# Product brief: low AGV chassis with lifting platform

**Who and why**
- Small factories and labs move goods on standing racks. They want a catalogue vehicle that drives under a rack, lifts it and carries it away.
- It finds its way by laser and takes orders over Wi-Fi.

**Volume and maker**
- 200 a year.
- We are a sheet-metal and machine shop. This volume carries no press tools or large injection moulds.

**Load and racks**
- Payload 300 kg, its centre up to 100 mm from the middle and 0.5 m above the platform.
- Racks have 340 mm of clear height and 700 mm between their legs. Lift their feet at least 20 mm.
- Bearing area at least 650 × 450 mm.

**Size and driving**
- At most 1,000 mm long and 210 kg.
- Turns on the spot within a 1.2 m circle.
- At least 0.9 m/s empty and 0.6 m/s laden; 5 % slopes.
- Keeps driving over 8 mm hollows; crosses 5 mm steps.
- Ground clearance at least 20 mm.

**Energy**
- 48 V; six hours on a charge at a mean 240 W; recharged within 1.5 hours.
- The existing dock has two sprung 30 A contacts with 8 mm heads, one 24 mm above the other, their middle 90 mm above the floor. Charging must work 35 mm off to either side.

**Safety and environment**
- Indoors, IP20.
- Stops for people ahead, and on touch at either end. Emergency stops within reach from all sides. Stop functions to PL d.
- Works forwards; reverses only to dock.
- The top takes a person's 1,000 N at its front, and a steady 250 N elsewhere.

**Service**
- The battery comes out without dismantling the lift.
- A dead vehicle can be pushed.

# The design

**What the brief comes down to**

I plan for 185 kg of vehicle, so 485 kg or 4.76 kN laden. With 3 % rolling resistance, starting on the slope takes 4,760 × 0.08 = 381 N. The lift raises the payload and about 48 kg of its own parts: 3.4 kN.

**1. Drive wheels at mid-length**

Two wheels on a 566 mm track turn the vehicle about its middle. The farthest points, the ends of the contact edges, sweep a radius of about 505 mm. Drive wheels 300 mm aft would swing the front ones through about 780 mm, a 1.56 m circle. The body is 620 mm wide and 880 mm long over its edges.

**2. Height sets the stroke**

The lowered platform is 307 mm high, which leaves 33 mm under a rack. Adding the 20 mm lift asks for 53 mm, so the stroke is 60 mm. The load plate is 760 × 520 × 8 mm. With the rack bearing on its ends and its centre 100 mm aft, 1.86 kN acts 230 mm beyond the carriage: 77 MPa.

**3. Rockers keep the wheels loaded**

- Wheels fixed in line with the casters would hang over an 8 mm hollow.
- Springs set for the slope would need 381 / 0.42 = 910 N, half the empty vehicle's weight, and would add no grip for braking a load.
- I link each drive wheel to the caster behind it by a rocker. Its pin lies 170 mm behind the axle and 130 mm ahead of the caster's swivel.

Driving forwards, the casters trail by 20 mm. The pin carries 280/450 of a central load, and the wheels 150/320 of that: 0.29. The drive units' own weight brings the share near a third. With a central load, grip is about 0.29 × 4,760 × 0.42 = 580 N, and it grows with the load.

Each rocker swings 2.5° both ways, so the wheel moves 10 mm against the line of the casters. Stops on the frame limit it. One 30 mm C45 pin runs through both rails; if the front is about to lift, the pin carries the whole laden weight, and 2.38 kN × 78 mm / 2,651 mm³ at each end gives 70 MPa.

**4. Wheel drives**

- Need: 381 N on two 160 mm wheels is 15 N m each.
- Supply: 1.27 N m × 25 × 0.92 = 29 N m rated. The motors' peak of 87 N m could lift the front with a load 100 mm aft, so their drives hold them to the rated torque.
- Speed: 3,000 rpm / 25 gives 1.0 m/s.
- Bearings: two 40 × 62 × 12 mm, 16 mm apart. If the laden vehicle rests on its drive wheels with the load 100 mm aside, one wheel takes 2.9 kN and its outer bearing 2.9 × 34/16 = 6.2 kN. The bearing needs a static rating above that.

**5. One screw jack, four guides**

A scissor with 300 mm arms that starts 40 mm high would need about 25 kN from its actuator. Four jacks would need synchronising. One central worm jack with a Tr30×6 screw holds itself, and four 30 mm shafts take the tilt.

- Need: 3.4 kN. Supply: 7.6 kN rated, on a 25 kN jack.
- Speed: 12 mm/s, so 5 s for the stroke.
- Coupling: the drive limits the motor to twice its rating, 11.7 N m here against 12.5 N m allowed. That counts on 8 % gearbox loss; without it 12.7 N m arrive, so the limit has to come down.
- Shafts: a load 100 mm off centre gives each 2,943 × 0.1 / 4 = 74 N m, or 28 MPa. Braking at 1.6 m/s² with the load's centre 0.5 m up about doubles that.

**6. A welded plate frame**

A 6 mm base plate carries two 6 mm rails, located by tabs. Two 15 mm bulkheads between them carry the lift table. The gearmotors reach inward through arches in the rails. All of it suits laser and welding. Apart from drilling and tapping, only faces that locate something are machined afterwards.

**7. An open gap for the scanner**

One 270° safety scanner hangs head down between the lower body and the deck. The deck's front therefore can't stand on posts there. Two 25 × 40 × 2 mm tubes reach forward above the scan plane to a cross beam. A person at the beam's end puts 1,146 N on one tube: × 255 mm / 1,483 mm³ at its drilled section = 197 MPa, under the 235 MPa yield.

The deck is formed ABS, so the antennas sit under it, outside the steel waist.

**8. Docking backwards**

The scanner doesn't see behind, so reversing is held to 0.02 m/s. The rear contact edge stands 3 mm ahead of the charging block and switches after 2 mm. Stopping takes 0.8 mm of reaction in 40 ms and up to 0.15 mm of braking at 1.35 m/s², 0.95 of the 1 mm left. That is too little for the tolerances of edge and block: the block must sit deeper or the crawl be slower. Two brass strips, 100 mm long, accept the sideways error.

**9. Battery and wiring**

The load plate covers the battery, so lifting it out upwards would mean taking off the plate, the deck and the control tray. It is a drawer at the charging end instead; two pins guide its plug into a floating socket.

Power electronics sit on an aluminium panel at the scanner end, apart from the brake chopper, which gives its heat to the base plate. Controls and the charge contactor sit on a tray above the battery. Two ducts carry the cables past the jack. Each wheel motor's leads hang in a bow to fixed clips, so the rocker can move.

**Making**

- **Frame, rockers, carriage:** S235, laser-cut and welded, with turned pivot tubes and shaft bosses. Afterwards the bulkheads' tops are milled to one plane, the pin's seats reamed in line, and the four shaft sockets bored in one set-up.
- **Lift table:** S235, milled on both faces to 11.5 mm.
- **Pin, shafts, posts, hubs:** turned; pin and shafts are ground. Each post's bush seat and foot are cut in one chucking, to be square.
- **Treads:** TPU, moulded onto knurled hubs.
- **Covers:** 2.5 mm DC01, laser-cut, and bent except for the flat side panels.
- **Deck:** vacuum-formed from 5 mm sheet, 4.3 mm as formed, with 3° of draft.
- **Bought:** gearmotors, jack, casters, bushes, battery, drives, controller, scanner, switches and connectors.

**Assembly**

1. Weld, machine and coat the frame. Fit the pin, its keeper, the rocker modules and the casters.
2. Fit the battery tray and slide in the wired power panel.
3. Build the lift on the bench. Run the stroke by hand before tightening the guide posts, so the shafts place them. Lower it onto two dowels.
4. Fit the control tray, harness and battery.
5. Hang the end covers loosely and let the ledge place them. Tighten the edge rails, then snap on the contact edges.
6. Fit side panels, scanner, waist, deck frame, deck and load plate.

To change the battery, take off the side panels, the rear contact edge with its rail, the ledge's eight screws at that end, and the charging cover. Unplug the cover's leads, undo two screws and pull.

**Check against the brief**

- Payload 300 kg: met by calculation for jack (3.4 of 7.6 kN) and load plate (77 of 235 MPa); missed by the front casters, see hollows.
- Load centre 100 mm aft and 0.5 m up: the front is estimated to lift at 1.8 m/s², against 1.5 m/s² from the drives, which are held to rated torque. To be tested.
- Rack: met; 307 mm high, 620 mm wide, 27 mm of lift less about 2 mm of plate deflection.
- Bearing area: met, 760 × 520 mm against 650 × 450 mm.
- Length 880 mm, 185 kg, turning circle 1.01 m, clearance 27 mm: met.
- Speed: met, 1.0 m/s empty; laden it is held to 0.7 m/s.
- Slope: enough torque. Grip falls to about 450 N with the load 100 mm forward; to be tested.
- Hollows of 8 mm: met, 10 mm. Both front casters are fixed to the frame, so one can lift on a twisted floor. With the load 100 mm forward the other then takes 2,943 × 270/450 + 1,815 × 170/450 = 2.45 kN, over its 200 kg or 1.96 kN: the front needs stronger casters.
- Steps of 5 mm: missed from standstill. The front casters need 0.75 × 1.8 = 1.35 kN, more than the grip. Crossing at 0.15 m/s or more is to be tested. From standstill even 200 mm casters would need 31/95 × 1.8 = 0.59 kN, and the low body has no room for them: does the buyer accept crossing only at a run?
- Six hours: missed narrowly. 1,440 Wh / 240 W is 6.0 h, but the pack shuts off at its last twentieth, after 5.7 h. It must hold 240 × 6 / 0.95 = 1,516 Wh, so 32 Ah; whether that fits the drawer, and how soon wear uses up the 1 % to spare, has to be settled with its maker.
- Recharge: 32 Ah at 30 A is 1.07 h before taper; to be tested.
- Dock offset: met, about 44 mm.
- Person at the front: met by calculation over the cross beam; the 35 mm of deck ahead of it is to be tested. 250 N elsewhere: to be tested.
- People ahead, emergency stops on opposite corners: provided. Touch at either end: missed at the slanted corners, sensed over at most the middle 496 mm; stopping distances are to be tested. Both contact edges must run on round those corners, and width and turning circle be worked out again. Their maker must confirm that they still switch where they bend to a 35 mm radius. PL d: to be tested. IP20: missed, as a 12.5 mm probe passes the base plate's 100 × 84 mm hand holes, the wells of wheels and casters, and the 22 mm gap between the scanner's mount and the deck; these need screens, or the electrics must hold IP20 by themselves.
- Wi-Fi range under the deck: to be tested.
- Tooling: met, no press tools or large injection moulds; the treads' mould is for a 160 mm wheel.
- Battery access: met. Pushing when dead: met. A key frees the brakes from the pack's 24 V reserve output. With the pack quite flat or removed that alone would leave them on, so a touch-proof inlet beside the key takes a portable 24 V battery, which comes with the vehicle. The two brakes draw 2 × 0.3 = 0.6 A from it.

**Still open**

The model that follows doesn't have these yet:
- Contact edges round the corners: no release without them.
- Stronger front casters, more room to stop at the dock or a slower crawl, a lower torque limit for the lift, and IP20: likewise.
- The 32 Ah pack: trials can start with 30 Ah, deliveries can't.
- Steps: release waits for the buyer's answer.

design.py (build123d, millimetres) builds the pieces and their assembly, and ends with product, the parts list, where each made piece names the folder of its shop programs. Its other words: bodies: what moves as one, the first standing still; joins: how the copies of a body hold; joints: a tree, each at 0 in the pose drawn; stops: copies that meet at the end of a range; couples: gears, screws, belts and cables; rolls: how it runs on the floor; cables: drawn only; order: each copy with the way it comes from, and how far; show: about six seconds of the product at work; along: threaded on before the wire is fixed; carries: the load of its use; yearly: how many are made in a year; spec: the ratings, loads, sizes and flows of such a product; drives: what moves each axis; tools: tool points with their payload; unit: two parts of one bought reducer or screw. Part 1 of 4:

FILE: design.py
"""Laser-guided AGV for 300 kg with a lifting platform. x runs across, y along (the charging end is -y), z up from the floor."""

import math
import re
from functools import cache

from build123d import *


# Body
LENGTH, WIDTH, HEIGHT, CLEARANCE = 880, 620, 307, 27
EDGE_DEPTH = 10
HALF_W, HALF_L = WIDTH / 2, LENGTH / 2 - EDGE_DEPTH
CORNER_CUT, CORNER_ANGLE, CORNER_R = 50, 30, 35
SKIN, TIGHT_R = 2.5, 1.5  # sheet of covers and brackets, and the inside radius of small tabs
BRACKET_T = 4  # brackets of scanner, sensors and switches
RELIEF = 0.5  # an edge stands back by this from the bend of a tab beside it
LEDGE_TOP = 175
COVER_TOP = LEDGE_TOP - SKIN
SEAM_Y, SEAM_GAP = 320, 1  # where end covers and side panels meet
STRIP_W, STRIP_T, SIDE_STRIP_L = 18, 3, 634  # tapped strips under the ledge: one in each end cover, one on each side of the frame
LAP_FROM, LAP_TO, LAP_Z = 296, 332, (36, 166)  # the charging cover's strips behind the side panels
PANEL_SCREW_Y, PANEL_SCREW_Z = 308, (50, 100, 150)
LEDGE_SCREW_INSET, LEDGE_SCREW_X, LEDGE_SCREW_Y, LEDGE_SCREW_CORNER = 11, (-165, -55, 55, 165), (-310, -200, -100, 0, 100, 200, 310), (-18, 18)
WAIST_INSET, WAIST_R, WAIST_END_Y, WAIST_NOSE_X = 25, 30, 95, 51
WAIST_X, WAIST_REAR_Y = HALF_W - WAIST_INSET, WAIST_INSET - HALF_L
WAIST_SCREW_Z, WAIST_SCREW_X, WAIST_SCREW_Y, BOW_SCREW_X = 185, (-150, 150), (-253, 43), (72, 241)
TAB_W, TAB_TOP = 44, 194  # the ledge's tabs behind the waist
DECK_TAB_W, DECK_TAB_L, DECK_SCREW_INSET, DECK_TAB_X, DECK_TAB_Y, DECK_TAB_BOW_X = 30, 45, 35, (-200, 200), (-250, 30), (90, 160)
SERVICE_Z, ISOLATOR_Y, FUSE_Y, RELEASE_Y, INLET_Y, ISOLATOR_HOLE_D = 212, -200, -300, -70, -20, 45.5  # fittings in the left waist
DECK_BOTTOM, DECK_TOP, DECK_BEVEL, DECK_BLEND = 245, 294, 15, 10
DECK_WALL, DECK_GAP = 4.3, 4  # a 5 mm sheet as formed, and the gap round the carriage
DECK_DRAFT = 3  # the rim leans in to leave the forming tool
PLATE_W, PLATE_L, PLATE_T, MAT_T, PLATE_R = 520, 760, 8, 2, 6
PLATE_HOLES, MAT_HOLE_D = [(124, 0), (0, 70), (-124, 0), (0, -70)], 14
PLATE_Z = HEIGHT - MAT_T - PLATE_T

# Fittings in the end covers
EDGE_L, EDGE_H, EDGE_R, EDGE_Z = 496, 19, 7, 49
EDGE_RAIL_L, EDGE_RAIL_T, EDGE_RAIL_ROOT, EDGE_RAIL_TIP, EDGE_SCREW_X, EDGE_CABLE_X = 450, 4, 13, 14.4, (-205, -70, 70, 205), 233
EDGE_OUTLET_D, EDGE_OUTLET_L = 7, 4  # the edge's rubber outlet guards its lead through the cover
EDGE_HOLE_D = 6.5  # an end cover floats under its rail until the ledge has placed it
BLOCK_W, BLOCK_H, BLOCK_T, BLOCK_R, BLOCK_Z = 200, 56, 7, 6, 90  # the contact edge stands 3 ahead of the block, and switches after 2
CONTACT_L, CONTACT_W, CONTACT_R, CONTACT_ROWS = 100, 12, 2, (12, -12)
BLOCK_SCREWS = [(x, y) for x in (-90, 90) for y in CONTACT_ROWS]
BLOCK_BORE_D, BLOCK_BORE_DEPTH, BLOCK_MARK_X, BLOCK_MARK_D = 8, 4, -64, 4
BOSS_W, BOSS_H, BOSS_T, CONTACT_SCREW_X, LUG_T = 116, 46, 11, (-35, 35), 1  # the block's insulating boss
POST_D, POST_L, POST_PLAY = 8, BLOCK_T + BOSS_T - CONTACT_W, 0.2  # a brass post leads the current from strip to lug
EYE_X, EYE_Z, EYE_W, EYE_H = (-200, 0, 200), 145, 12, 31
EYE_DEPTH, EYE_HOLES = 21, [(15, 12.7), (15, -12.7)]  # holes at 25.4
LAMPS = {-1: (49, 37, 22, 140), 1: (48, 53, 0, 136)}  # by end: width, height, slant, height of the middle
BEZEL_T, BEZEL_RIM, BEZEL_BEVEL, LENS_T = 5, 2.5, 0.5, 1.5
LAMP_HOLE_D, LAMP_SCREWS, LAMP_BOARD, LAMP_SPACER = 20, [(-15, 0), (15, 0)], (40, 26), 3
BOARD_T, BOARD_R, BOARD_HOLE_D = 1.6, 2, 3.2
PANEL_HOLE_D, STOP_Z, BUTTON_X, BUTTON_Z = 22.3, 80, (25, -25), 76  # 22.3: panel hole of IEC 60947-5-1
GRILLE_X, GRILLE_Z, GRILLE_PITCH, GRILLE_RINGS, GRILLE_HOLE_D = (125, -125), 116, 7, 5, 4.2
SADDLE_X, SADDLE_Z, SADDLE = (215, -215), 80, (10, 16, 6)  # two small screws in the scanner cover hold saddles for cable ties
SCANNER_Y, SCANNER_Z, HOOD_H, SCANNER_H, MOUNT_W = 380, 178, 39, 84, 96
SCANNER_SIZE, SCANNER_SEAM_Z, HOOD_COLLAR_H = (86, 80, 10), (225, 232), 4
MOUNT_FOOT_Y, MOUNT_SCREWS, SCANNER_SCREWS = 303, [(-30, 314), (30, 314)], [(-30, -22), (30, -22), (0, 26)]
SHIM_T = 1  # three shims, picked to level the scan plane
MOUNT_TOP = SCANNER_Z + SCANNER_H + SHIM_T
NOSE_Y = WAIST_X + WAIST_END_Y - MOUNT_W / 2

# Frame
FRAME_T, BAR_T = 6, 8
FLOOR = CLEARANCE + FRAME_T
RAIL_X, RAIL_END_Y, RAIL_TABS, TENON_L, TENON_PLAY = 180, 405, (-370, -190, 190, 370), 30, 0.2
BULKHEAD_Y, BULKHEAD_T, TABLE_TOP, TABLE_T = 75.5, 15, 140, 11.5  # the table is milled flat on both faces
TABLE_Z = TABLE_TOP - TABLE_T
TABLE_SCREW_X, DOWEL_X, DOWEL_D, DOWEL_L = (-152, -108, 108, 152), 167, 8, 20
DOWEL_SEAT_D, DOWEL_HOLE_D, BULKHEAD_RELIEF = DOWEL_D - 0.03, DOWEL_D + 0.5, 3  # tight in the bulkhead, free in the table
LEAD_WINDOW_X, LEAD_WINDOW, HAND_HOLE_Y, HAND_HOLE = 78, (80, 48, 12), 20, (100, 84, 15)  # the motors' leads pass the bulkhead; a hand reaches their plugs from below
DECK_POST_Y, DECK_POST_W, DECK_POST_T, DECK_POST_Z = 130, 30, 15, 140
BEARER, DECK_BEAM, TUBE_WALL, TUBE_R, DECK_BEAM_Y, DECK_BEAM_L = (25, 40), 20, 2, 3, 385, 500  # a frame of tubes carries the deck's front, above the scan plane
BEARER_X, BEARER_Z = RAIL_X + FRAME_T + DECK_POST_T / 2, DECK_TOP - DECK_WALL - BEARER[1]
BEARER_FROM, BEARER_TO, BEARER_KEY_D, BEARER_NOTCH_W = -DECK_POST_Y - 20, DECK_BEAM_Y - DECK_BEAM / 2, 15, 44
RAIL_WINDOW, RAIL_WINDOW_Z, TRIM_Y, TRIM_T, TRIM_LIP = (70, 44, 12), 122, (300, 192), 1.5, 4
OUTRIGGER_Y, POST_END_Y, POST_TOP = 241, 330, 163
POST_X = HALF_W - SKIN - FRAME_T
END_BAR_L, END_BAR_TOP, CROSS_BAR_Y, CROSS_BAR_W = 450, 57, 320, 40  # the buttons' nuts turn over one end bar, the battery slides over the other
WELL_X, WELL_FROM, WELL_TO = 224, -140, 75

# Casters
CASTER_X, CASTER_D, CASTER_W = 247, 50, 48
CASTER_Y, CASTER_TRAIL, CASTER_H, CASTER_WELL_D, CASTER_SEAT = 300, 20, 74, 108, 76
CASTER_HOLES = [(x, y) for x in (-26, 26) for y in (-26, 26)]

# Drive wheels
WHEEL_D, WHEEL_W, WHEEL_X = 160, 40, 283
AXLE_Z = WHEEL_D / 2
GROOVES, GROOVE_W, GROOVE_DEPTH, GROOVE_L = 30, 3, 2, 16  # staggered, from each shoulder of the tread
TREAD_T, RIM_T, WEB_FROM, WEB_T, HUB_PILOT_D, HUB_PCD = 8, 8, -3, 10, 28, 42

# Swing arms and gearmotors
ARM_X, ARM_T, ARM_BOSS_R, ARM_EYE_R = 246, 12, 50, 32
TAIL_Z, TAIL_H, TAIL_TIP_H = CASTER_H + BAR_T, 40, 16
ROCK = 2.5  # degrees each way: the wheel rises or falls 10 against the line of the casters
PIVOT_Y, PIVOT_Z, PIN_END_X, PIVOT_TUBE_D, FORK_X = -170, 70, 280, 44, 228
STOP_LUG_LEG, STOP_LUG_REACH, STOP_LUG_TIP_H, STOP_LUG_R = 34, 70, 20, 8  # its leg and its jaw stand out so far from the rail
SHAFT_D, SHAFT_PLAY, END_PLAY, ARM_SHIM_T = 30, 0.05, 0.2, 1  # the shims are picked to leave the end play
BUSH_D, BUSH_L, BUSH_FLANGE_D, BUSH_FLANGE_T, BUSH_GRIP = 34, 26, 42, 2, 0.05  # flanged wrapped bush of ISO 3547
TUBE_FROM = RAIL_X + FRAME_T + ARM_SHIM_T + END_PLAY + BUSH_FLANGE_T
TUBE_TO = PIN_END_X - END_PLAY - BUSH_FLANGE_T
KEEPER_W, KEEPER_H, KEEPER_BITE, KEEPER_SLOT_W = 25, 50, 4, 6.4  # an axle holder in a slot of the pin
KEEPER_Y = PIVOT_Y + SHAFT_D / 2 - KEEPER_BITE + KEEPER_W / 2
KEEPER_SCREWS = [(KEEPER_Y, PIVOT_Z + z) for z in (-16, 16)]
GEARHEAD_D, GEARHEAD_PCD, GEARHEAD_L, MOTOR_SQUARE, MOTOR_L, MOTOR_SHAFT_D = 70, 82, 65, 60, 125, 14
MOTOR_PLUGS, MOTOR_PLUG_H = {"power": -75, "encoder": -117, "brake": -96}, 14
WHEEL_RATIO, MOTOR_TORQUE, MOTOR_RPM = 25, 1.27, 3000
FLANGE_X = ARM_X - ARM_T / 2
OUTPUT_L = WHEEL_X + WEB_FROM - FLANGE_X
MOTOR_LEAD_X = {plug: FLANGE_X - GEARHEAD_L + z for plug, z in MOTOR_PLUGS.items()}
CLIP_D, CLIP_Y = {"power": 8, "encoder": 5, "brake": 4}, {"power": 138, "encoder": 138, "brake": 116}
CLIP_W, CLIP_WALL, CLIP_FOOT_T, CLIP_SPACER, CLIP_BOW = 12, 2.5, 2, 38, 10

# Lift
STROKE, LEAD, JACK_RATIO, LIFT_RATIO = 60, 6, 5, 5
OVERTRAVEL = 1.5  # from each end switch to its hard stop
TABLE_W, TABLE_L = 356, 300
GUIDES = [(x, y) for x in (130, -130) for y in (112, -112)]
GUIDE_BODY_D, GUIDE_FLANGE_D, GUIDE_FLANGE_T, GUIDE_PCD = 46, 72, 16, 59
GUIDE_RECESS_D, GUIDE_RECESS, GUIDE_HOLE_D, GUIDE_FLOAT_D = 44, 10, 46, 7  # the posts have no pilot: the shafts place them before they are tightened
GUIDE_PLAY, SHAFT_GRIP = 0.08, 0.04  # in the bushes, before the chrome; in the bosses
CARRIAGE_W, CARRIAGE_L, CARRIAGE_T, SKIRT_H, INNER_RIB_Y, KEY_HOLE_D = 330, 300, 15, 52, 58, 12
CARRIAGE_Z = PLATE_Z - CARRIAGE_T
SHAFT_BOSS_D, SHAFT_BOSS_L, SHAFT_BOSS_SPIGOT_D, SHAFT_BOSS_TOP, SOCKET_DEPTH = 46, 28, 40, CARRIAGE_T - 0.5, 30
WELD_CHAMFER = 4  # round the top of each boss; that seam is dressed flush under the load plate
SPINDLE_SEAT_D, SPINDLE_SEAT = 82, 1
GUIDE_FROM, GUIDE_TO = TABLE_TOP + GUIDE_RECESS, CARRIAGE_Z - SHAFT_BOSS_L - OVERTRAVEL - BUSH_FLANGE_T
SHAFT_Z = GUIDE_FROM - BUSH_FLANGE_T - STROKE - OVERTRAVEL
SHAFT_L = CARRIAGE_Z - SHAFT_BOSS_L + SOCKET_DEPTH - SHAFT_Z
COLLAR_D, COLLAR_T = 42, 8
JACK_H, JACK_TUBE_D, JACK_SCREW_D, JACK_PCD, WORM_X, WORM_Z = 76, 44, 30, 60, 40, 38
JACK_HOLES = [(x, y) for x in (-33, 56) for y in (-33, 33)]
COUPLING_Y, COUPLING_D, COUPLING_L, SPIDER_L, SET_SCREW_Y, SET_SCREW_L, FLAT_R, FLAT_L = 66, 30, 35, 13, (-12, 12), 8, 6, 12
MOTOR_BLOCK_Y, MOTOR_BLOCK_W, MOTOR_BLOCK_H, MOTOR_BLOCK_T, MOTOR_BLOCK_FEET = 93.5, 70, 70, 15, (-27, 27)  # the motor draws back 24; 11 free it
LIFT_PILOT_D, LIFT_PCD, LIFT_GEARHEAD_L = 40, 52, 50
FLAG_Y, FLAG_W, FLAG_L, FLAG_FOOT_H, FLAG_STEM_X = -80, 24, 116, 20, 36
SWITCH_Y, SWITCH_SIZE, SWITCH_L, SWITCH_HOLES = -100, 17, 28, (-5, 5)
SWITCH_Z = (CARRIAGE_Z - FLAG_L, CARRIAGE_Z - FLAG_L + FLAG_FOOT_H + STROKE)  # the flag's foot comes before one at each end of the stroke, and before neither between
SET_HEIGHT, SET_GAP = 6, 4  # how far the bracket's slots let each be set
SWITCH_FEET = [(-27, SWITCH_Y), (-43, SWITCH_Y)]
DUCT_X, DUCT_W, DUCT_H, DUCT_L, DUCT_SCREW_Y = 90, 25, 60, 160, (-60, 60)

# Battery and electrics
# The battery is a drawer: with the charging cover off and its two screws out, it slides from its socket and out at that end.
BATTERY, BATTERY_Y, BATTERY_R = (340, 190, 110), -288, 3
BATTERY_FRONT, BATTERY_SPACER = BATTERY_Y + BATTERY[1] / 2, 22
BATTERY_Z = FLOOR + BATTERY_SPACER + BRACKET_T
BATTERY_FOOT, BATTERY_SCREWS = (180, 24, 4), [(x, -397) for x in (-70, 70)]
BATTERY_PIN_X, BATTERY_PIN_Z, BATTERY_PIN_D, BATTERY_PIN_L, BATTERY_PIN_PLAY = (-110, 110), 110, 8, 24, 1.5  # two pins enter the tray's end wall before the plug meets its socket
SLIDE_FROM, SLIDE_PLAY, SLIDE_SIDE_H, END_WALL_W, END_WALL_TOP, END_WALL_Y = -409, 1.5, 28, 326, 165, BATTERY_FRONT + 1  # the tray that it slides in
SLIDE_SCREWS = [(x, y) for x in (-140, 140) for y in (-375, -215)]
BATTERY_SOCKET, BATTERY_SOCKET_X, BATTERY_SOCKET_Z, BATTERY_SOCKET_GAP = (60, 40), -132, 140, 3  # it stands in a notch of the pack, and rises through the control tray
BATTERY_SOCKET_Y = END_WALL_Y - BATTERY_SOCKET[1] / 2
BATTERY_NOSE, BATTERY_NOSE_Z, BATTERY_SOCKET_SCREW_X = (44, 16, 14), 154, (-20, 20)  # the pack's plug: width, height, and how deep it goes in
POWER_PIN_X, POWER_PIN_D, POWER_PIN_L = (-15, -5, 5, 15), 6, 10  # load and charge poles: pins in the socket, live sleeves sunk in the pack's plug; the signal contacts are left out
HANDLE_X, HANDLE_WELL, HANDLE_BAR = (-125, 125), (50, 76, 26), 12
COVER_PLUG_X, COVER_PLUG_Y, COVER_PLUG_T, COVER_PLUG_H, COVER_PLUG_L, COVER_PLUG_NOSE = 204, -368, 24, 60, 22, 12  # on the right rail; its halves meet at COVER_PLUG_Y
COVER_SOCKET_FOOT = (30, 88)
COVER_SOCKET_SCREWS = [(-345, BLOCK_Z + z) for z in (-37, 37)]
ALU_T, PANEL_SPACER, PANEL_W, PANEL_FROM, EAR_Y, EAR_X, EAR_TOP = 3, 8, 348, 155, 395, 78, 160
PANEL_TOP = FLOOR + PANEL_SPACER + ALU_T
PANEL_SCREWS = [(x, y) for x in (-165, 165) for y in (166, 372)]
FAN_SIZE, FAN_T, GUARD_PITCH, GUARD_RINGS, GUARD_HOLE_D = 80, 25, 11, 3, 7.5
FAN_HOLES = [(x, y) for x in (-35.75, 35.75) for y in (-35.75, 35.75)]  # 71.5 square of the 80 mm fan frame
TRAY_W, TRAY_FROM, TRAY_TO, TRAY_LUG, TRAY_SCREW_Y = 412, -385, -160, 24, (-355, -190)
TRAY_TOP, TRAY_SCREW_X = COVER_TOP + PANEL_SPACER + ALU_T, RAIL_X + FRAME_T + TRAY_LUG / 2 - 2
FOOT_L, FOOT_T, PLUG_H = 13, 2, 8
# Cases of the bought units: length, width, height, and where their plugs stand.
CASES = {
    "drive": (136, 70, 32, {"bus in": (-44, 18), "bus out": (-44, -18), "safety": (-18, 18), "motor": (10, -18), "encoder": (10, 18), "supply": (52, -18), "logic": (52, 18)}),
    "converter": (136, 70, 38, {"supply": (52, 0), "controls": (-56, 12), "safety": (-56, -12), "left": (12, 22), "lift": (-12, -22), "right": (12, -22)}),
    "distributor": (170, 34, 28, {"left": (-72, 0), "plus": (-54, 0), "minus": (-36, 0), "converter": (-18, 0), "lift": (0, 0), "chopper": (18, 0), "right": (36, 0), "out": (54, 0), "back": (72, 0)}),
    "contactor": (44, 44, 44, {"a": (-12, -12), "b": (12, 12), "coil": (12, -12), "mirror": (-12, 12), "sense": (0, 0)}),
    "fuse": (30, 14, 24, {"in": (-9, 0), "out": (9, 0)}),
    "chopper": (100, 50, 30, {"supply": (34, 0)}),
    "controller": (134, 96, 34, {"supply": (-54, 34), "io": (-32, 34), "bus": (-10, 34), "scanner": (12, 34), "speaker": (34, 34), "safety": (54, 34), "battery": (-54, 6), "radio": (54, -20)}),
    "relay": (96, 106, 36, {
        name: (18 * (k % 5) - 36, 44 - 22 * (k // 5))
        for k, name in enumerate(("left drive", "supply", "lift drive", "scanner", "right drive",
                                  "wheel brakes", "lift brake", "coil", "mirror", "front stop",
                                  "socket", "front edge", "reset", "charge mirror", "rear edge",
                                  "release key", "bus", "left eye", "middle eye", "right eye",
                                  "rear stop", "lower switch", "upper switch"))
    }),
    "radio": (74, 52, 26, {"supply": (26, -14), "lan": (-26, 0), "left": (0, 14), "right": (26, 14)}),
}
IO_BOARD, IO_SPACER = (150, 90), 6
IO_SCREWS = [(x, y) for x in (-70, 70) for y in (-40, 40)]
IO_PLUGS = {
    **{name: (15 * k, 35) for k, name in enumerate(("front left lamp", "front right lamp", "fan", "coil", "supply"))},
    **{name: (15 * k - 60, -35) for k, name in enumerate(("rear left lamp", "rear right lamp", "dock"))},
    **{name: (15 * k + 15, -35) for k, name in enumerate(("bus", "controller", "radio"))},
}
ANTENNA_X, ANTENNA_Z = 105, 262

# Threads: pitch, and the clearance hole.
PITCH = {3: 0.5, 4: 0.7, 5: 0.8, 6: 1, 8: 1.25, 10: 1.5}
CLEAR = {3: 3.4, 4: 4.5, 5: 5.5, 6: 6.6, 8: 9, 10: 11}
CLINCH = {3: (4.2, 6.3, 1.5), 4: (5.4, 7.9, 2), 5: (6.4, 8.7, 2)}  # self-clinching nuts: hole, body and its height
CLINCH_HOLE = {size: hole for size, (hole, _, _) in CLINCH.items()}
FLOATING_NUT, KNURL = (7.4, 9.1, 3.3), 0.1  # M3, its thread floats 0.4 each way: hole, body and its height; its knurled shank is that much over
SINK = 2.24  # countersunk head of ISO 10642, in diameters

SIDES = (1, -1)  # right, left
CORNERS = [(1, -1), (-1, -1), (1, 1), (-1, 1)]
UP = (Align.CENTER, Align.CENTER, Align.MIN)
DOWN = (Align.CENTER, Align.CENTER, Align.MAX)
SIN, COS, TAN = (f(math.radians(CORNER_ANGLE)) for f in (math.sin, math.cos, math.tan))


# ---------------------------------------------------------------- faces, outlines and holes


def level(z):
    return Plane.XY.offset(z)


def under(z):
    return Plane((0, 0, z), x_dir=(1, 0, 0), z_dir=(0, 0, -1))


def upright(x, y, z, nx, ny):
    """An upright face through a point: its z points out along (nx, ny), its y up."""
    return Plane((x, y, z), x_dir=(-ny, nx, 0), z_dir=(nx, ny, 0))


def end_face(end, x, z):
    return upright(x, end * HALF_L, z, 0, end)


def corner_face(side, end, z):
    return upright(side * (HALF_W - CORNER_CUT / 2), end * (HALF_L - CORNER_CUT / 2 / TAN), z, side * COS, end * SIN)


def rear_waist_face(x, z):
    return upright(x, WAIST_REAR_Y, z, 0, -1)


def side_waist_face(side, y, z):
    return upright(side * WAIST_X, y, z, side, 0)


def bow_face(side, x, z):
    return upright(side * x, WAIST_X + WAIST_END_Y - x, z, side, 1)


def ring_of(diameter, count, start=0):
    return [(diameter / 2 * math.cos(a), diameter / 2 * math.sin(a)) for a in (math.radians(start + 360 * k / count) for k in range(count))]


def rosette(pitch, rings):
    return [(0, 0)] + [hole for k in range(1, rings + 1) for hole in ring_of(2 * k * pitch, 6 * k)]


def octagon(half_w, half_l, cut):
    quarter = [(half_w, half_l - cut / TAN), (half_w - cut, half_l)]
    half = quarter + [(-x, y) for x, y in quarter[::-1]]
    return half + [(-x, -y) for x, y in half]


def body_corners(inset=0):
    return octagon(HALF_W - inset, HALF_L - inset, CORNER_CUT - inset * (1 - TAN))


def rounded(points, radius):
    with BuildSketch() as shape:
        Polygon(*points, align=None)
        fillet(shape.vertices(), radius)
    return shape.sketch


def body_outline(inset=0):
    return rounded(body_corners(inset), CORNER_R - inset)


def band(points, thickness, radius):
    """The section of a bent sheet. The points run along one face, with the metal on their left; radius is inside the bends."""
    near = [Vector(*p) for p in points]
    ways = [(b - a).normalized() for a, b in zip(near, near[1:])]
    lefts = [Vector(-w.Y, w.X) for w in ways]
    far = [p + (m + n) * (thickness / (1 + m.dot(n))) for p, m, n in zip(near, lefts[:1] + lefts, lefts + lefts[-1:])]
    with BuildSketch() as section:
        Polygon(*near, *far[::-1], align=None)
        for k in range(1, len(ways)):
            inner, outer = (far[k], near[k]) if ways[k - 1].cross(ways[k]).Z > 0 else (near[k], far[k])
            fillet(section.vertices().sort_by_distance(inner)[0], radius)
            fillet(section.vertices().sort_by_distance(outer)[0], radius + thickness)
    return section.sketch


def across(face):
    """The upright section through a face: x points out of it, y up."""
    return Plane(face.origin, x_dir=face.z_dir, z_dir=-face.x_dir)


def turned(*profile, mode=Mode.ADD):
    """Revolves the half section (radius, z) about z."""
    with BuildSketch(Plane.XZ) as section:
        Polygon(*profile, align=None)
    revolve(section.sketch, Axis.Z, mode=mode)


def bore(face, spots, diameter, depth):
    with Locations(face), Locations(*spots):
        Cylinder(diameter / 2, depth, align=DOWN, mode=Mode.SUBTRACT)


def cone(face, spots, mouth, foot, depth):
    with Locations(face), Locations(*spots):
        Cone(foot / 2, mouth / 2, depth, align=DOWN, mode=Mode.SUBTRACT)


def blind(face, spots, diameter, depth):
    """A drilled hole that ends in the drill's point."""
    bore(face, spots, diameter, depth)
    cone(face.offset(-depth), spots, diameter, 0, 0.3 * diameter)


def tapped(face, spots, size, depth):
    """A blind thread, drilled two pitches deeper."""
    blind(face, spots, round(size - PITCH[size] + 0.01, 1), depth + 2 * PITCH[size])
    bore(face, spots, size, depth)


def countersunk(face, spots, size, depth):
    bore(face, spots, CLEAR[size], depth)
    cone(face, spots, SINK * size, CLEAR[size], (SINK * size - CLEAR[size]) / 2)


def window(face, spots, width, height, radius, depth):
    with BuildSketch(face) as opening:
        with Locations(*spots):
            RectangleRounded(width, height, radius)
    extrude(opening.sketch, -depth, mode=Mode.SUBTRACT)


def slot(face, spots, width, travel, depth):
    """A slot along the face's y."""
    with BuildSketch(face) as opening:
        with Locations(*spots):
            SlotCenterToCenter(travel, width, rotation=90)
    extrude(opening.sketch, -depth, mode=Mode.SUBTRACT)


def lead_in(face, spots, diameter, size=0.5):
    cone(face, spots, diameter + 2 * size, diameter, size)


HERE = [(0, 0)]


# ---------------------------------------------------------------- where things stand

FLIP, HALF_TURN, ALONG_X, ALONG_Y = Rot(180, 0, 0), Rot(0, 0, 180), Plane.YZ.location, Rot(-90, 0, 0)
ENDS = [Rot(0, 0, 0), HALF_TURN]
TURN_OVER = {1: Rot(0, 0, 0), -1: Rot(0, 180, 0)}
MODULES = [Pos(0, 0, AXLE_Z) * TURN_OVER[side] for side in SIDES]  # the left gearmotor is the right one turned over
GEARHEADS = [m * Pos(FLANGE_X, 0, 0) * ALONG_X for m in MODULES]
WHEELS = [m * Pos(WHEEL_X, 0, 0) * ALONG_X for m in MODULES]
PIVOTS = [Pos(0, PIVOT_Y, PIVOT_Z) * TURN_OVER[side] * ALONG_X for side in SIDES]
CLIPS = [(plug, Pos(side * x, CLIP_Y[plug], FLOOR + CLIP_SPACER) * ENDS[side < 0]) for plug, x in MOTOR_LEAD_X.items() for side in SIDES]
CLIP_R = {plug: d / 2 + CLIP_WALL for plug, d in CLIP_D.items()}
CLIP_HOLE_X = {plug: -r - 6 for plug, r in CLIP_R.items()}
CLIP_SCREWS = [tuple((place * Pos(CLIP_HOLE_X[plug], 0)).position)[:2] for plug, place in CLIPS]
CASTERS = [(side * CASTER_X, end * CASTER_Y) for side, end in CORNERS]
DECK_POSTS = [(side * BEARER_X, end * DECK_POST_Y) for side, end in CORNERS]
TRAY_SCREWS = [(side * TRAY_SCREW_X, y) for side in SIDES for y in TRAY_SCREW_Y]
TABLE_SCREWS = [(x, y) for y in (-BULKHEAD_Y, BULKHEAD_Y) for x in TABLE_SCREW_X]
DOWELS = [(DOWEL_X, -BULKHEAD_Y), (-DOWEL_X, BULKHEAD_Y)]
GUIDE_SCREWS = [(x + u, y + v) for x, y in GUIDES for u, v in ring_of(GUIDE_PCD, 4, 45)]
MOTOR_BLOCK_SCREWS = [(WORM_X + x, MOTOR_BLOCK_Y) for x in MOTOR_BLOCK_FEET]
DUCT_SCREWS = [(side * DUCT_X, y) for side in SIDES for y in DUCT_SCREW_Y]
WORM = Pos(WORM_X, 0, TABLE_TOP + WORM_Z)
LIFT_GEARHEAD = WORM * Pos(0, MOTOR_BLOCK_Y + MOTOR_BLOCK_T / 2, 0) * Rot(90, 0, 0) * HALF_TURN
LIFT_MOTOR = LIFT_GEARHEAD * Pos(0, 0, -LIFT_GEARHEAD_L)
DRIVE_MOTORS = [g * Pos(0, 0, -GEARHEAD_L) for g in GEARHEADS]
SWITCHES = [Pos(0, SWITCH_Y, z) for z in SWITCH_Z]
LAMP_FACES = [corner_face(side, end, LAMPS[end][3]) for side, end in CORNERS]
LAMP_BOARDS = [face.location * Pos(0, 0, -SKIN - LAMP_SPACER - BOARD_T) for face in LAMP_FACES]
STOP_FACES = [corner_face(-1, -1, STOP_Z), corner_face(1, 1, STOP_Z)]
SOCKET_FACE = corner_face(-1, 1, BUTTON_Z)
BUTTON_FACES = [end_face(1, x, BUTTON_Z) for x in BUTTON_X]
EDGE_FACES = [end_face(end, 0, EDGE_Z) for end in (-1, 1)]
BLOCK_FACE = end_face(-1, 0, BLOCK_Z)
LUGS = [BLOCK_FACE.location * Pos(CONTACT_SCREW_X[1], y, -BOSS_T) * FLIP for y in CONTACT_ROWS]
EYES = [end_face(-1, x, EYE_Z).location * Rot(0, 0, 180 * (x < 0)) for x in EYE_X]
EAR_FACES = [upright(x, EAR_Y, GRILLE_Z, 0, 1) for x in GRILLE_X]
SADDLE_FACES = [end_face(1, x, SADDLE_Z) for x in SADDLE_X]
ISOLATOR_FACE, FUSE_FACE, RELEASE_FACE, INLET_FACE = (side_waist_face(-1, y, SERVICE_Z) for y in (ISOLATOR_Y, FUSE_Y, RELEASE_Y, INLET_Y))
LAP_FACES = [upright(side * (HALF_W - SKIN), -PANEL_SCREW_Y, z, side, 0) for side in SIDES for z in PANEL_SCREW_Z]
ANTENNA_FACES = [bow_face(side, ANTENNA_X, ANTENNA_Z) for side in SIDES]
SCANNER = Pos(0, SCANNER_Y, SCANNER_Z)
COVER_PLUG = Pos(COVER_PLUG_X, COVER_PLUG_Y, BLOCK_Z)
IO_PLACE = Pos(113, -213, TRAY_TOP + IO_SPACER)
LENGTHWISE = Rot(0, 0, 90)
POWER_UNITS = {
    "right drive": ("drive", Pos(120, 244, PANEL_TOP) * LENGTHWISE),
    "left drive": ("drive", Pos(-120, 244, PANEL_TOP) * LENGTHWISE),
    "lift drive": ("drive", Pos(40, 244, PANEL_TOP) * LENGTHWISE),
    "converter": ("converter", Pos(-40, 244, PANEL_TOP) * LENGTHWISE),
    "distributor": ("distributor", Pos(-40, 356, PANEL_TOP)),
    "drive contactor": ("contactor", Pos(118, 356, PANEL_TOP)),
}
TRAY_UNITS = {
    "controller": ("controller", Pos(-90, -330, TRAY_TOP)),
    "relay": ("relay", Pos(-29, -225, TRAY_TOP)),
    "radio": ("radio", Pos(48, -332, TRAY_TOP) * LENGTHWISE),
    "charge contactor": ("contactor", Pos(130, -335, TRAY_TOP)),
    "sense fuse": ("fuse", Pos(121, -285, TRAY_TOP) * HALF_TURN),
}
FLOOR_UNITS = {"chopper": ("chopper", Pos(250, 158, FLOOR) * LENGTHWISE)}  # the base plate takes its heat
UNITS = POWER_UNITS | TRAY_UNITS | FLOOR_UNITS
SKIRT_SCREW_FACES = [rear_waist_face(x, WAIST_SCREW_Z) for x in WAIST_SCREW_X] + [side_waist_face(side, y, WAIST_SCREW_Z) for side in SIDES for y in WAIST_SCREW_Y]
BOW_SCREW_FACES = [bow_face(side, x, WAIST_SCREW_Z) for side in SIDES for x in BOW_SCREW_X]


def spot(place):
    return place.position.X, place.position.Y


def foot_holes(kind):
    length, width = CASES[kind][:2]
    return [(way * (length + FOOT_L + 1) / 2, way * max(width / 2 - 15, 0)) for way in (-1, 1)]


def unit_screws(units):
    return [spot(place * Pos(*hole)) for kind, place in units.values() for hole in foot_holes(kind)]


def deck_tabs(side):
    """Where the waist has a tab under the deck: at the rear (side 0), or on that side."""
    z = DECK_TOP - DECK_WALL
    if not side:
        return [rear_waist_face(x, z) for x in DECK_TAB_X]
    return [side_waist_face(side, y, z) for y in DECK_TAB_Y] + [bow_face(side, x, z) for x in DECK_TAB_BOW_X]


def deck_screws(*sides):
    return [spot(face.offset(-DECK_SCREW_INSET).location) for side in sides for face in deck_tabs(side)]


def end_ledge_screws(end):
    slanted = [spot(corner_face(side, end, 0).location * Pos(u, 0, -LEDGE_SCREW_INSET)) for side in SIDES for u in LEDGE_SCREW_CORNER]
    return [(x, end * (HALF_L - LEDGE_SCREW_INSET)) for x in LEDGE_SCREW_X] + slanted


LEDGE_SCREWS = end_ledge_screws(-1) + end_ledge_screws(1) + [(side * (HALF_W - LEDGE_SCREW_INSET), y) for side in SIDES for y in LEDGE_SCREW_Y]
PANEL_SCREW_SPOTS = [(y, z) for y in (-PANEL_SCREW_Y, PANEL_SCREW_Y) for z in PANEL_SCREW_Z]
SIDE_FACES = [upright(side * HALF_W, 0, 0, side, 0) for side in SIDES]


# ---------------------------------------------------------------- frame weldment


def make_base_plate():
    top = level(FRAME_T)
    with BuildPart() as part:
        extrude(body_outline(SKIN + 0.5), FRAME_T)
        window(top, [(side * (WELL_X + 60), (WELL_FROM + WELL_TO) / 2) for side in SIDES], 120, WELL_TO - WELL_FROM, 8, FRAME_T)
        bore(top, CASTERS, CASTER_WELL_D, FRAME_T)
        window(top, [(side * LEAD_WINDOW_X, HAND_HOLE_Y) for side in SIDES], *HAND_HOLE, FRAME_T)
        window(top, [(side * (RAIL_X + FRAME_T / 2), y) for side in SIDES for y in RAIL_TABS], FRAME_T + 1, TENON_L + TENON_PLAY, 0.4, FRAME_T)
        bore(top, unit_screws(FLOOR_UNITS) + SLIDE_SCREWS, 4, FRAME_T)
        bore(top, PANEL_SCREWS + CLIP_SCREWS, 5, FRAME_T)
    return part.part


def make_rail():
    toe = HALF_L - SKIN - BAR_T
    half = [(toe, FLOOR), (toe, END_BAR_TOP), (RAIL_END_Y, END_BAR_TOP + toe - RAIL_END_Y), (RAIL_END_Y, COVER_TOP)]
    face = level(FRAME_T / 2)
    with BuildPart() as part:
        with BuildSketch():
            Polygon(*half, *[(-y, z) for y, z in half[::-1]], align=None)
            with Locations(*[(y, FLOOR) for y in RAIL_TABS]):
                Rectangle(TENON_L, FRAME_T + 2)
        extrude(amount=FRAME_T / 2, both=True)
        window(face, [(0, FLOOR)], 110, 2 * (TABLE_Z - FLOOR), 15, FRAME_T)  # the gearmotor swings in this arch
        window(face, [(y, RAIL_WINDOW_Z) for y in (*TRIM_Y, -CASTER_Y)], *RAIL_WINDOW, FRAME_T)
        window(face, [(y, 105) for y in (-372, 372)], 36, 66, 12, FRAME_T)
        bore(face, [(PIVOT_Y, PIVOT_Z)], SHAFT_D, FRAME_T)
        bore(face, KEEPER_SCREWS, 6, FRAME_T)
        bore(face, COVER_SOCKET_SCREWS, 4, FRAME_T)
    return part.part


def make_bulkhead():
    height = TABLE_Z - FLOOR
    with BuildPart() as part:
        Box(2 * RAIL_X, BULKHEAD_T, height, align=UP)
        chamfer(part.edges().filter_by(Axis.Y).group_by(Axis.Z)[-1], BULKHEAD_RELIEF)  # the cutter runs out before the rails
        window(upright(0, -BULKHEAD_T / 2, AXLE_Z - FLOOR, 0, -1), [(side * LEAD_WINDOW_X, 0) for side in SIDES], *LEAD_WINDOW, BULKHEAD_T)
        tapped(level(height), [(x, 0) for x in TABLE_SCREW_X], 6, 15)
        blind(level(height), [(DOWEL_X, 0)], DOWEL_SEAT_D, DOWEL_L / 2 + 2)
    return part.part


def outrigger_outline():
    """The ledge lies on it, and the side strip on its step."""
    inner, step, low = RAIL_X + FRAME_T, HALF_W - SKIN - STRIP_W - 1.5, COVER_TOP - STRIP_T
    with BuildSketch() as outline:
        Polygon((inner, FLOOR), (POST_X, FLOOR), (POST_X, low), (step, low), (step, COVER_TOP), (inner, COVER_TOP), align=None)
    return outline.sketch


def make_outrigger():
    with BuildPart() as part:
        extrude(Plane.XZ * outrigger_outline(), FRAME_T / 2, both=True)
        window(upright(0, -FRAME_T / 2, RAIL_WINDOW_Z, 0, -1), [((RAIL_X + FRAME_T + POST_X) / 2, 0)], *RAIL_WINDOW, FRAME_T)
    return part.part


def make_stop_fork():
    """The rear outrigger. The swing arm's tail lies between its jaws; the upper one stops the wheel's fall."""
    swing = (OUTRIGGER_Y + FRAME_T / 2 + PIVOT_Y) * math.tan(math.radians(ROCK))
    low, high = (PIVOT_Z + (z - PIVOT_Z) / math.cos(math.radians(ROCK)) + way * swing for z, way in ((TAIL_Z, -1), (TAIL_Z + TAIL_H, 1)))
    with BuildPart() as part:
        extrude(Plane.XZ * outrigger_outline(), FRAME_T / 2, both=True)
        window(upright(FORK_X + 50, -FRAME_T / 2, (low + high) / 2, 0, -1), HERE, 100, high - low, 8, FRAME_T)
    return part.part


def make_stop_lug():
    """It stands on the base plate, in line with the rear bulkhead. Its jaw stops the swing arm's rise near the wheel, and keeps the tread off the ledge."""
    swing = (ARM_T / 2 - BULKHEAD_Y - PIVOT_Y) * math.tan(math.radians(ROCK))
    jaw = PIVOT_Z + (TAIL_Z + TAIL_H - PIVOT_Z) / math.cos(math.radians(ROCK)) + swing
    leg, tip = STOP_LUG_LEG, STOP_LUG_REACH
    with BuildPart() as part:
        with BuildSketch(Plane.XZ) as outline:
            Polygon((0, FLOOR), (leg, FLOOR), (leg, jaw), (tip, jaw), (tip, jaw + STOP_LUG_TIP_H), (leg, COVER_TOP), (0, COVER_TOP), align=None)
            fillet(outline.vertices().sort_by_distance((leg, jaw))[0], STOP_LUG_R)
        extrude(amount=ARM_T / 2, both=True)
    return part.part


def make_deck_post():
    """With the deck's frame off, its thread takes an eye bolt to lift the vehicle."""
    height = BEARER_Z - DECK_POST_Z
    with BuildPart() as part:
        Box(DECK_POST_T, DECK_POST_W, height, align=UP)
        tapped(level(height), HERE, 8, 18)
    return part.part


def box_tube(face, width, height, length):
    with BuildSketch(face) as section:
        RectangleRounded(width, height, TUBE_R)
        RectangleRounded(width - 2 * TUBE_WALL, height - 2 * TUBE_WALL, TUBE_R - TUBE_WALL, mode=Mode.SUBTRACT)
    extrude(section.sketch, length)


def make_deck_bearer():
    spots, h = [(0, end * DECK_POST_Y) for end in (-1, 1)], BEARER[1] / 2
    with BuildPart() as part:
        box_tube(upright(0, BEARER_FROM, 0, 0, 1), *BEARER, BEARER_TO - BEARER_FROM)
        bore(level(h), spots, BEARER_KEY_D, TUBE_WALL)
        bore(under(-h), spots, CLEAR[8], TUBE_WALL)
    return part.part


def make_deck_beam():
    with BuildPart() as part:
        box_tube(upright(-DECK_BEAM_L / 2, 0, 0, 1, 0), DECK_BEAM, DECK_BEAM, DECK_BEAM_L)
    return part.part


def make_tray_lug():
    with BuildPart() as part:
        Box(TRAY_LUG, TRAY_LUG, BAR_T, align=(Align.MIN, Align.CENTER, Align.MAX))
        bore(level(0), [(TRAY_SCREW_X - RAIL_X - FRAME_T, 0)], 5, BAR_T)
    return part.part


def make_corner_post():
    start = OUTRIGGER_Y - FRAME_T / 2
    with BuildPart() as part:
        with Locations((0, (start + POST_END_Y) / 2, FLOOR)):
            Box(FRAME_T, POST_END_Y - start, POST_TOP - FLOOR, align=UP)
        bore(upright(FRAME_T / 2, 0, 0, 1, 0), [(PANEL_SCREW_Y, z) for z in PANEL_SCREW_Z], 3, FRAME_T)
    return part.part


def make_caster_shelf():
    x0, x1, y0, y1 = RAIL_X + FRAME_T - CASTER_X, POST_X - CASTER_X, OUTRIGGER_Y + FRAME_T / 2 - CASTER_Y, 40
    with BuildPart() as part:
        with Locations(((x0 + x1) / 2, (y0 + y1) / 2)):
            Box(x1 - x0, y1 - y0, BAR_T)
        bore(level(BAR_T / 2), CASTER_HOLES, CLEAR[8], BAR_T)
    return part.part


def make_end_bar():
    with BuildPart() as part:
        Box(END_BAR_L, BAR_T, END_BAR_TOP - FLOOR, align=UP)
        bore(upright(0, -BAR_T / 2, EDGE_Z - FLOOR, 0, -1), [(x, 0) for x in EDGE_SCREW_X], 4, BAR_T)
    return part.part


def make_cross_bar():
    with BuildPart() as part:
        Box(2 * RAIL_X, CROSS_BAR_W, BAR_T, align=DOWN)
        bore(level(0), [(x, y - CROSS_BAR_Y) for x, y in MOUNT_SCREWS], 5, BAR_T)
    return part.part


# ---------------------------------------------------------------- drive modules


def make_swing_arm():
    axle, pivot = Vector(0, AXLE_Z), Vector(PIVOT_Y, PIVOT_Z)
    way, lean = (pivot - axle).normalized(), math.asin((ARM_BOSS_R - ARM_EYE_R) / (pivot - axle).length)
    belly = way * math.sin(lean) + Vector(-way.Y, way.X) * math.cos(lean)  # square to the line that touches boss and eye from below
    heel = pivot - Vector(1, 1).normalized() * ARM_EYE_R  # from here the lower edge rises to the tail at 45 degrees
    tip, back = -CASTER_Y - CASTER_SEAT / 2 + FRAME_T, TAIL_Z + TAIL_H
    face = level(ARM_T / 2)
    with BuildPart() as part:
        with BuildSketch():
            Polygon(axle + belly * ARM_BOSS_R, (0, back), (-OUTRIGGER_Y - 15, back), (tip, TAIL_Z + TAIL_TIP_H), (tip, TAIL_Z),
                    (heel.X + heel.Y - TAIL_Z, TAIL_Z), heel, pivot + belly * ARM_EYE_R, align=None)
            with Locations(axle):
                Circle(ARM_BOSS_R)
            with Locations(pivot):
                Circle(ARM_EYE_R)
        extrude(amount=ARM_T / 2, both=True)
        bore(face, [axle], GEARHEAD_D, ARM_T)
        lead_in(face, [axle], GEARHEAD_D)
        lead_in(under(-ARM_T / 2), [(0, -AXLE_Z)], GEARHEAD_D)
        bore(face, [pivot], PIVOT_TUBE_D + 0.3, ARM_T)
        bore(face, [(x, AXLE_Z + y) for x, y in ring_of(GEARHEAD_PCD, 6)], CLEAR[5], ARM_T)
    return part.part


def make_pivot_tube():
    r, R, length = BUSH_D / 2, PIVOT_TUBE_D / 2, TUBE_TO - TUBE_FROM
    with BuildPart() as part:
        turned((r, 0.5), (r + 0.5, 0), (R - 0.5, 0), (R, 0.5), (R, length - 0.5), (R - 0.5, length), (r + 0.5, length), (r, length - 0.5))
    return part.part


def make_caster_seat():
    with BuildPart() as part:
        with BuildSketch():
            RectangleRounded(CASTER_SEAT, CASTER_SEAT, 8)
        extrude(amount=BAR_T)
        bore(level(BAR_T), CASTER_HOLES, CLEAR[8], BAR_T)
    return part.part


def make_pivot_pin():  # it runs through both rails and carries both arms
    r, h = (SHAFT_D - SHAFT_PLAY) / 2, PIN_END_X
    with BuildPart() as part:
        turned((0, -h), (r - 1, -h), (r, 1 - h), (r, h - 1), (r - 1, h), (0, h))
        tapped(level(h), HERE, 10, 22)
        tapped(under(-h), HERE, 10, 22)
        with Locations((KEEPER_BITE - SHAFT_D / 2, 0, RAIL_X - FRAME_T / 2)):
            Box(KEEPER_BITE, SHAFT_D, KEEPER_SLOT_W, align=(Align.MAX, Align.CENTER, Align.CENTER), mode=Mode.SUBTRACT)
    return part.part


def make_keeper():
    with BuildPart() as part:
        with BuildSketch():
            RectangleRounded(KEEPER_W - 0.2, KEEPER_H, 3)
        extrude(amount=-FRAME_T)
        bore(level(0), [(0, z - PIVOT_Z) for _, z in KEEPER_SCREWS], CLEAR[6], FRAME_T)
    return part.part


def make_wheel_hub():
    R, h, web = WHEEL_D / 2 - TREAD_T, WHEEL_W / 2, WEB_FROM + WEB_T
    r, p = R - RIM_T, HUB_PILOT_D / 2
    with BuildPart() as part:
        turned((p, WEB_FROM + 0.5), (p + 0.5, WEB_FROM), (r - 2, WEB_FROM), (r, WEB_FROM - 2), (r, -h), (R, -h), (R, h), (r, h), (r, web + 2), (r - 2, web), (p, web))
        bore(level(web), ring_of(HUB_PCD, 6), CLEAR[6], WEB_T)
    return part.part


def make_tread():
    R, r, h = WHEEL_D / 2, WHEEL_D / 2 - TREAD_T, WHEEL_W / 2
    with BuildPart() as part:
        turned((r, -h), (R, -h), (R, h), (r, h))
        fillet(part.edges().filter_by(GeomType.CIRCLE).sort_by(SortBy.RADIUS)[-2:], 3)
        for side in SIDES:
            with Locations((0, 0, side * (h - GROOVE_L / 2))), PolarLocations(R, GROOVES, 90 / GROOVES * side):
                Box(2 * GROOVE_DEPTH, GROOVE_W, GROOVE_L, mode=Mode.SUBTRACT)
    return part.part


# ---------------------------------------------------------------- lift


def make_lift_table():
    top = level(TABLE_T)
    with BuildPart() as part:
        with BuildSketch():
            RectangleRounded(TABLE_W, TABLE_L, 10)
        extrude(amount=TABLE_T)
        bore(top, HERE, JACK_TUBE_D, TABLE_T)
        lead_in(top, HERE, JACK_TUBE_D)
        bore(top, GUIDES, GUIDE_HOLE_D, TABLE_T)
        bore(top, GUIDE_SCREWS, GUIDE_FLOAT_D, TABLE_T)
        bore(top, TABLE_SCREWS, CLEAR[6], TABLE_T)
        bore(top, MOTOR_BLOCK_SCREWS, 6, TABLE_T)
        bore(top, JACK_HOLES, CLEAR[8], TABLE_T)
        bore(top, DOWELS, DOWEL_HOLE_D, TABLE_T)
        bore(top, SWITCH_FEET, 5, TABLE_T)
        bore(top, DUCT_SCREWS, 4, TABLE_T)
    return part.part


def make_guide_post():
    r, recess, flange, body = BUSH_D / 2, GUIDE_RECESS_D / 2, GUIDE_FLANGE_D / 2, GUIDE_BODY_D / 2
    z0, z1 = GUIDE_RECESS, GUIDE_TO - TABLE_TOP
    with BuildPart() as part:
        turned((r, z0 + 0.5), (r + 0.5, z0), (recess, z0), (recess, 0), (flange, 0), (flange, GUIDE_FLANGE_T), (body, GUIDE_FLANGE_T), (body, z1 - 1), (body - 1, z1), (r + 0.5, z1), (r, z1 - 0.5))
        bore(level(GUIDE_FLANGE_T), ring_of(GUIDE_PCD, 4, 45), 6, GUIDE_FLANGE_T)
    return part.part

def make_guide_shaft():
    """Its head is pressed into a boss of the carriage, which holds it while its screws are tightened."""
    r, head, neck = (SHAFT_D - GUIDE_PLAY) / 2, (SHAFT_D + SHAFT_GRIP) / 2, SHAFT_L - SOCKET_DEPTH + 1
    with BuildPart() as part:
        turned((0, 0), (r - 1, 0), (r, 1), (r, neck), (head, neck), (head, SHAFT_L - 1), (head - 1, SHAFT_L), (0, SHAFT_L))
        tapped(level(SHAFT_L), HERE, 10, 22)
        tapped(under(0), HERE, 10, 22)
    return part.part


def make_shaft_boss():
    r, R, spigot, floor = SHAFT_D / 2, SHAFT_BOSS_D / 2, SHAFT_BOSS_SPIGOT_D / 2, SOCKET_DEPTH - SHAFT_BOSS_L
    with BuildPart() as part:
        turned((0, floor), (r, floor), (r, 1 - SHAFT_BOSS_L), (r + 1, -SHAFT_BOSS_L), (R, -SHAFT_BOSS_L), (R, 0), (spigot, 0), (spigot, SHAFT_BOSS_TOP - WELD_CHAMFER), (spigot - WELD_CHAMFER, SHAFT_BOSS_TOP), (0, SHAFT_BOSS_TOP))
        countersunk(level(SHAFT_BOSS_TOP), HERE, 10, SHAFT_BOSS_TOP - floor)
    return part.part


def make_collar():
    with BuildPart() as part:
        Cylinder(COLLAR_D / 2, COLLAR_T, align=UP)
        countersunk(level(COLLAR_T), HERE, 10, COLLAR_T)
    return part.part


def make_motor_block():
    face = upright(0, MOTOR_BLOCK_T / 2, WORM_Z, 0, 1)
    with BuildPart() as part:
        Box(MOTOR_BLOCK_W, MOTOR_BLOCK_T, MOTOR_BLOCK_H, align=UP)
        fillet(part.edges().filter_by(Axis.Y).group_by(Axis.Z)[-1], 3)
        bore(face, HERE, LIFT_PILOT_D, MOTOR_BLOCK_T)
        lead_in(face, HERE, LIFT_PILOT_D)
        bore(face, ring_of(LIFT_PCD, 4, 45), CLEAR[5], MOTOR_BLOCK_T)
        bore(level(MOTOR_BLOCK_H), [(x, 0) for x in MOTOR_BLOCK_FEET], CLEAR[6], MOTOR_BLOCK_H)
    return part.part


def make_carriage_plate():
    top = level(CARRIAGE_T)
    with BuildPart() as part:
        Box(CARRIAGE_W, CARRIAGE_L, CARRIAGE_T, align=UP)
        bore(top, GUIDES, SHAFT_BOSS_SPIGOT_D + 0.3, CARRIAGE_T)
        bore(top, TABLE_SCREWS + MOTOR_BLOCK_SCREWS, KEY_HOLE_D, CARRIAGE_T)  # a long key reaches the screws below
        bore(under(0), HERE, SPINDLE_SEAT_D, SPINDLE_SEAT)
        countersunk(top, ring_of(JACK_PCD, 4, 45), 8, CARRIAGE_T)
        bore(top, PLATE_HOLES, 6, CARRIAGE_T)
    return part.part


def make_carriage_side():
    with BuildPart() as part:
        Box(FRAME_T, CARRIAGE_L, SKIRT_H, align=DOWN)
    return part.part


def make_carriage_rib():
    with BuildPart() as part:
        Box(CARRIAGE_W - 2 * FRAME_T, FRAME_T, SKIRT_H, align=DOWN)
    return part.part


def make_flag():
    """Its foot is the lift switches' target; its stem stands aside, out of their reach."""
    toe, near, far, top = -FLAG_W / 2, FLAG_STEM_X - FLAG_W / 2, FLAG_STEM_X + FLAG_W / 2, FLAG_FOOT_H - FLAG_L
    with BuildPart() as part:
        with BuildSketch(Plane.XZ) as outline:
            Polygon((near, 0), (near, top), (toe, top), (toe, -FLAG_L), (far, -FLAG_L), (far, 0), align=None)
            fillet(outline.vertices().sort_by_distance((near, top))[0], FRAME_T / 2)
        extrude(amount=FRAME_T / 2, both=True)
    return part.part


def make_switch_bracket():
    x = -SWITCH_SIZE / 2
    with BuildPart() as part:
        extrude(Plane.XZ * band([(x - 45, 0), (x, 0), (x, SWITCH_Z[1] + 16 - TABLE_TOP)], BRACKET_T, BRACKET_T), SWITCH_L / 2, both=True)
        slot(level(BRACKET_T), [(u, y - SWITCH_Y) for u, y in SWITCH_FEET], CLEAR[5], SET_GAP, BRACKET_T)
        slot(upright(x, 0, -TABLE_TOP, 1, 0), [(0, z) for z in SWITCH_Z], CLEAR[4], 2 * SWITCH_HOLES[1] + SET_HEIGHT, BRACKET_T)
    return part.part


# ---------------------------------------------------------------- platform and covers


def plate_outline():
    return rounded(octagon(PLATE_W / 2, PLATE_L / 2, CORNER_CUT), PLATE_R)


def make_load_plate():
    with BuildPart() as part:
        extrude(plate_outline(), PLATE_T)
        countersunk(level(PLATE_T), PLATE_HOLES, 6, PLATE_T)
    return part.part


def make_mat():
    with BuildPart() as part:
        extrude(plate_outline(), MAT_T)
        bore(level(MAT_T), PLATE_HOLES, MAT_HOLE_D, MAT_T)
    return part.part


@cache
def deck_body(wall=0, below=0):
    """The deck as a solid; with wall, the room inside it. It runs on past the rim by below."""
    height, lean = DECK_TOP - DECK_BOTTOM, math.tan(math.radians(DECK_DRAFT))
    with BuildPart() as part:
        extrude(level(-below) * body_outline(wall - below * lean), height - wall + below, taper=DECK_DRAFT)
        chamfer(part.edges().group_by(Axis.Z)[-1], DECK_BEVEL - wall * (2 - math.sqrt(2)))
        fillet([e for e in part.edges() if e.bounding_box().size.Z < 0.01 and e.center().Z > 1], DECK_BLEND - wall)
    return part.part


def make_deck():
    top = level(DECK_TOP - DECK_BOTTOM)
    with BuildPart() as part:
        add(deck_body())
        add(deck_body(DECK_WALL, 1), mode=Mode.SUBTRACT)
        window(top, HERE, CARRIAGE_W + 2 * DECK_GAP, CARRIAGE_L + 2 * DECK_GAP, 5, DECK_WALL)  # the carriage rises through it
        countersunk(top, deck_screws(0, *SIDES), 4, DECK_WALL)
    return part.part


def end_cover(end):
    """What both end covers share: the band round two corners, and the holes of lamps and contact edge."""
    right, front_right, front_left, left = [(x * end, y * end) for x, y in body_corners()[:4]]
    seam = end * (SEAM_Y + SEAM_GAP / 2)
    edge = end_face(end, 0, EDGE_Z)
    with BuildPart() as part:
        extrude(level(CLEARANCE) * band([(right[0], seam), right, front_right, front_left, left, (left[0], seam)], SKIN, CORNER_R - SKIN), COVER_TOP - CLEARANCE, dir=(0, 0, 1))
        for side in SIDES:
            lamp = corner_face(side, end, LAMPS[end][3])
            bore(lamp, HERE, LAMP_HOLE_D, SKIN)
            bore(lamp, LAMP_SCREWS, CLEAR[3], SKIN)
        bore(edge, [(x, 0) for x in EDGE_SCREW_X], EDGE_HOLE_D, SKIN)
        bore(edge, [(EDGE_CABLE_X, 0)], EDGE_OUTLET_D, SKIN)
    return part.part


def make_charging_cover():
    with BuildPart() as part:
        add(end_cover(-1))
        window(end_face(-1, 0, EYE_Z), [(x, 0) for x in EYE_X], EYE_W + 1, EYE_H + 1, 0.5, SKIN)
        window(BLOCK_FACE, HERE, BOSS_W + 1, BOSS_H + 1, 5, SKIN)
        bore(BLOCK_FACE, BLOCK_SCREWS, CLEAR[4], SKIN)
        bore(STOP_FACES[0], HERE, PANEL_HOLE_D, SKIN)
    return part.part


def make_scanner_cover():
    with BuildPart() as part:
        add(end_cover(1))
        for x in GRILLE_X:
            bore(end_face(1, x, GRILLE_Z), rosette(GRILLE_PITCH, GRILLE_RINGS), GRILLE_HOLE_D, SKIN)
        for face in (STOP_FACES[1], SOCKET_FACE, *BUTTON_FACES):
            bore(face, HERE, PANEL_HOLE_D, SKIN)
        for face in SADDLE_FACES:
            countersunk(face, HERE, 3, SKIN)
    return part.part


def make_lap_strip():
    with BuildPart() as part:
        with Locations((0, -(LAP_FROM + LAP_TO) / 2, LAP_Z[0])):
            Box(STRIP_T, LAP_TO - LAP_FROM, LAP_Z[1] - LAP_Z[0], align=UP)
        bore(upright(STRIP_T / 2, 0, 0, 1, 0), [(-PANEL_SCREW_Y, z) for z in PANEL_SCREW_Z], FLOATING_NUT[0], STRIP_T)
    return part.part


def make_end_strip():
    with BuildPart() as part:
        with BuildSketch():
            add(body_outline(SKIN))
            add(body_outline(SKIN + STRIP_W), mode=Mode.SUBTRACT)
            with Locations((0, -SEAM_Y - SEAM_GAP / 2)):
                Rectangle(2 * WIDTH, LENGTH, align=UP[1:], mode=Mode.SUBTRACT)
        extrude(amount=-STRIP_T)
        bore(level(0), end_ledge_screws(-1), 3, STRIP_T)
    return part.part


def make_side_panel():
    with BuildPart() as part:
        with Locations((0, (CLEARANCE + COVER_TOP) / 2)):
            Box(2 * SEAM_Y - SEAM_GAP, COVER_TOP - CLEARANCE, SKIN, align=DOWN)
        countersunk(level(0), PANEL_SCREW_SPOTS, 3, SKIN)
    return part.part
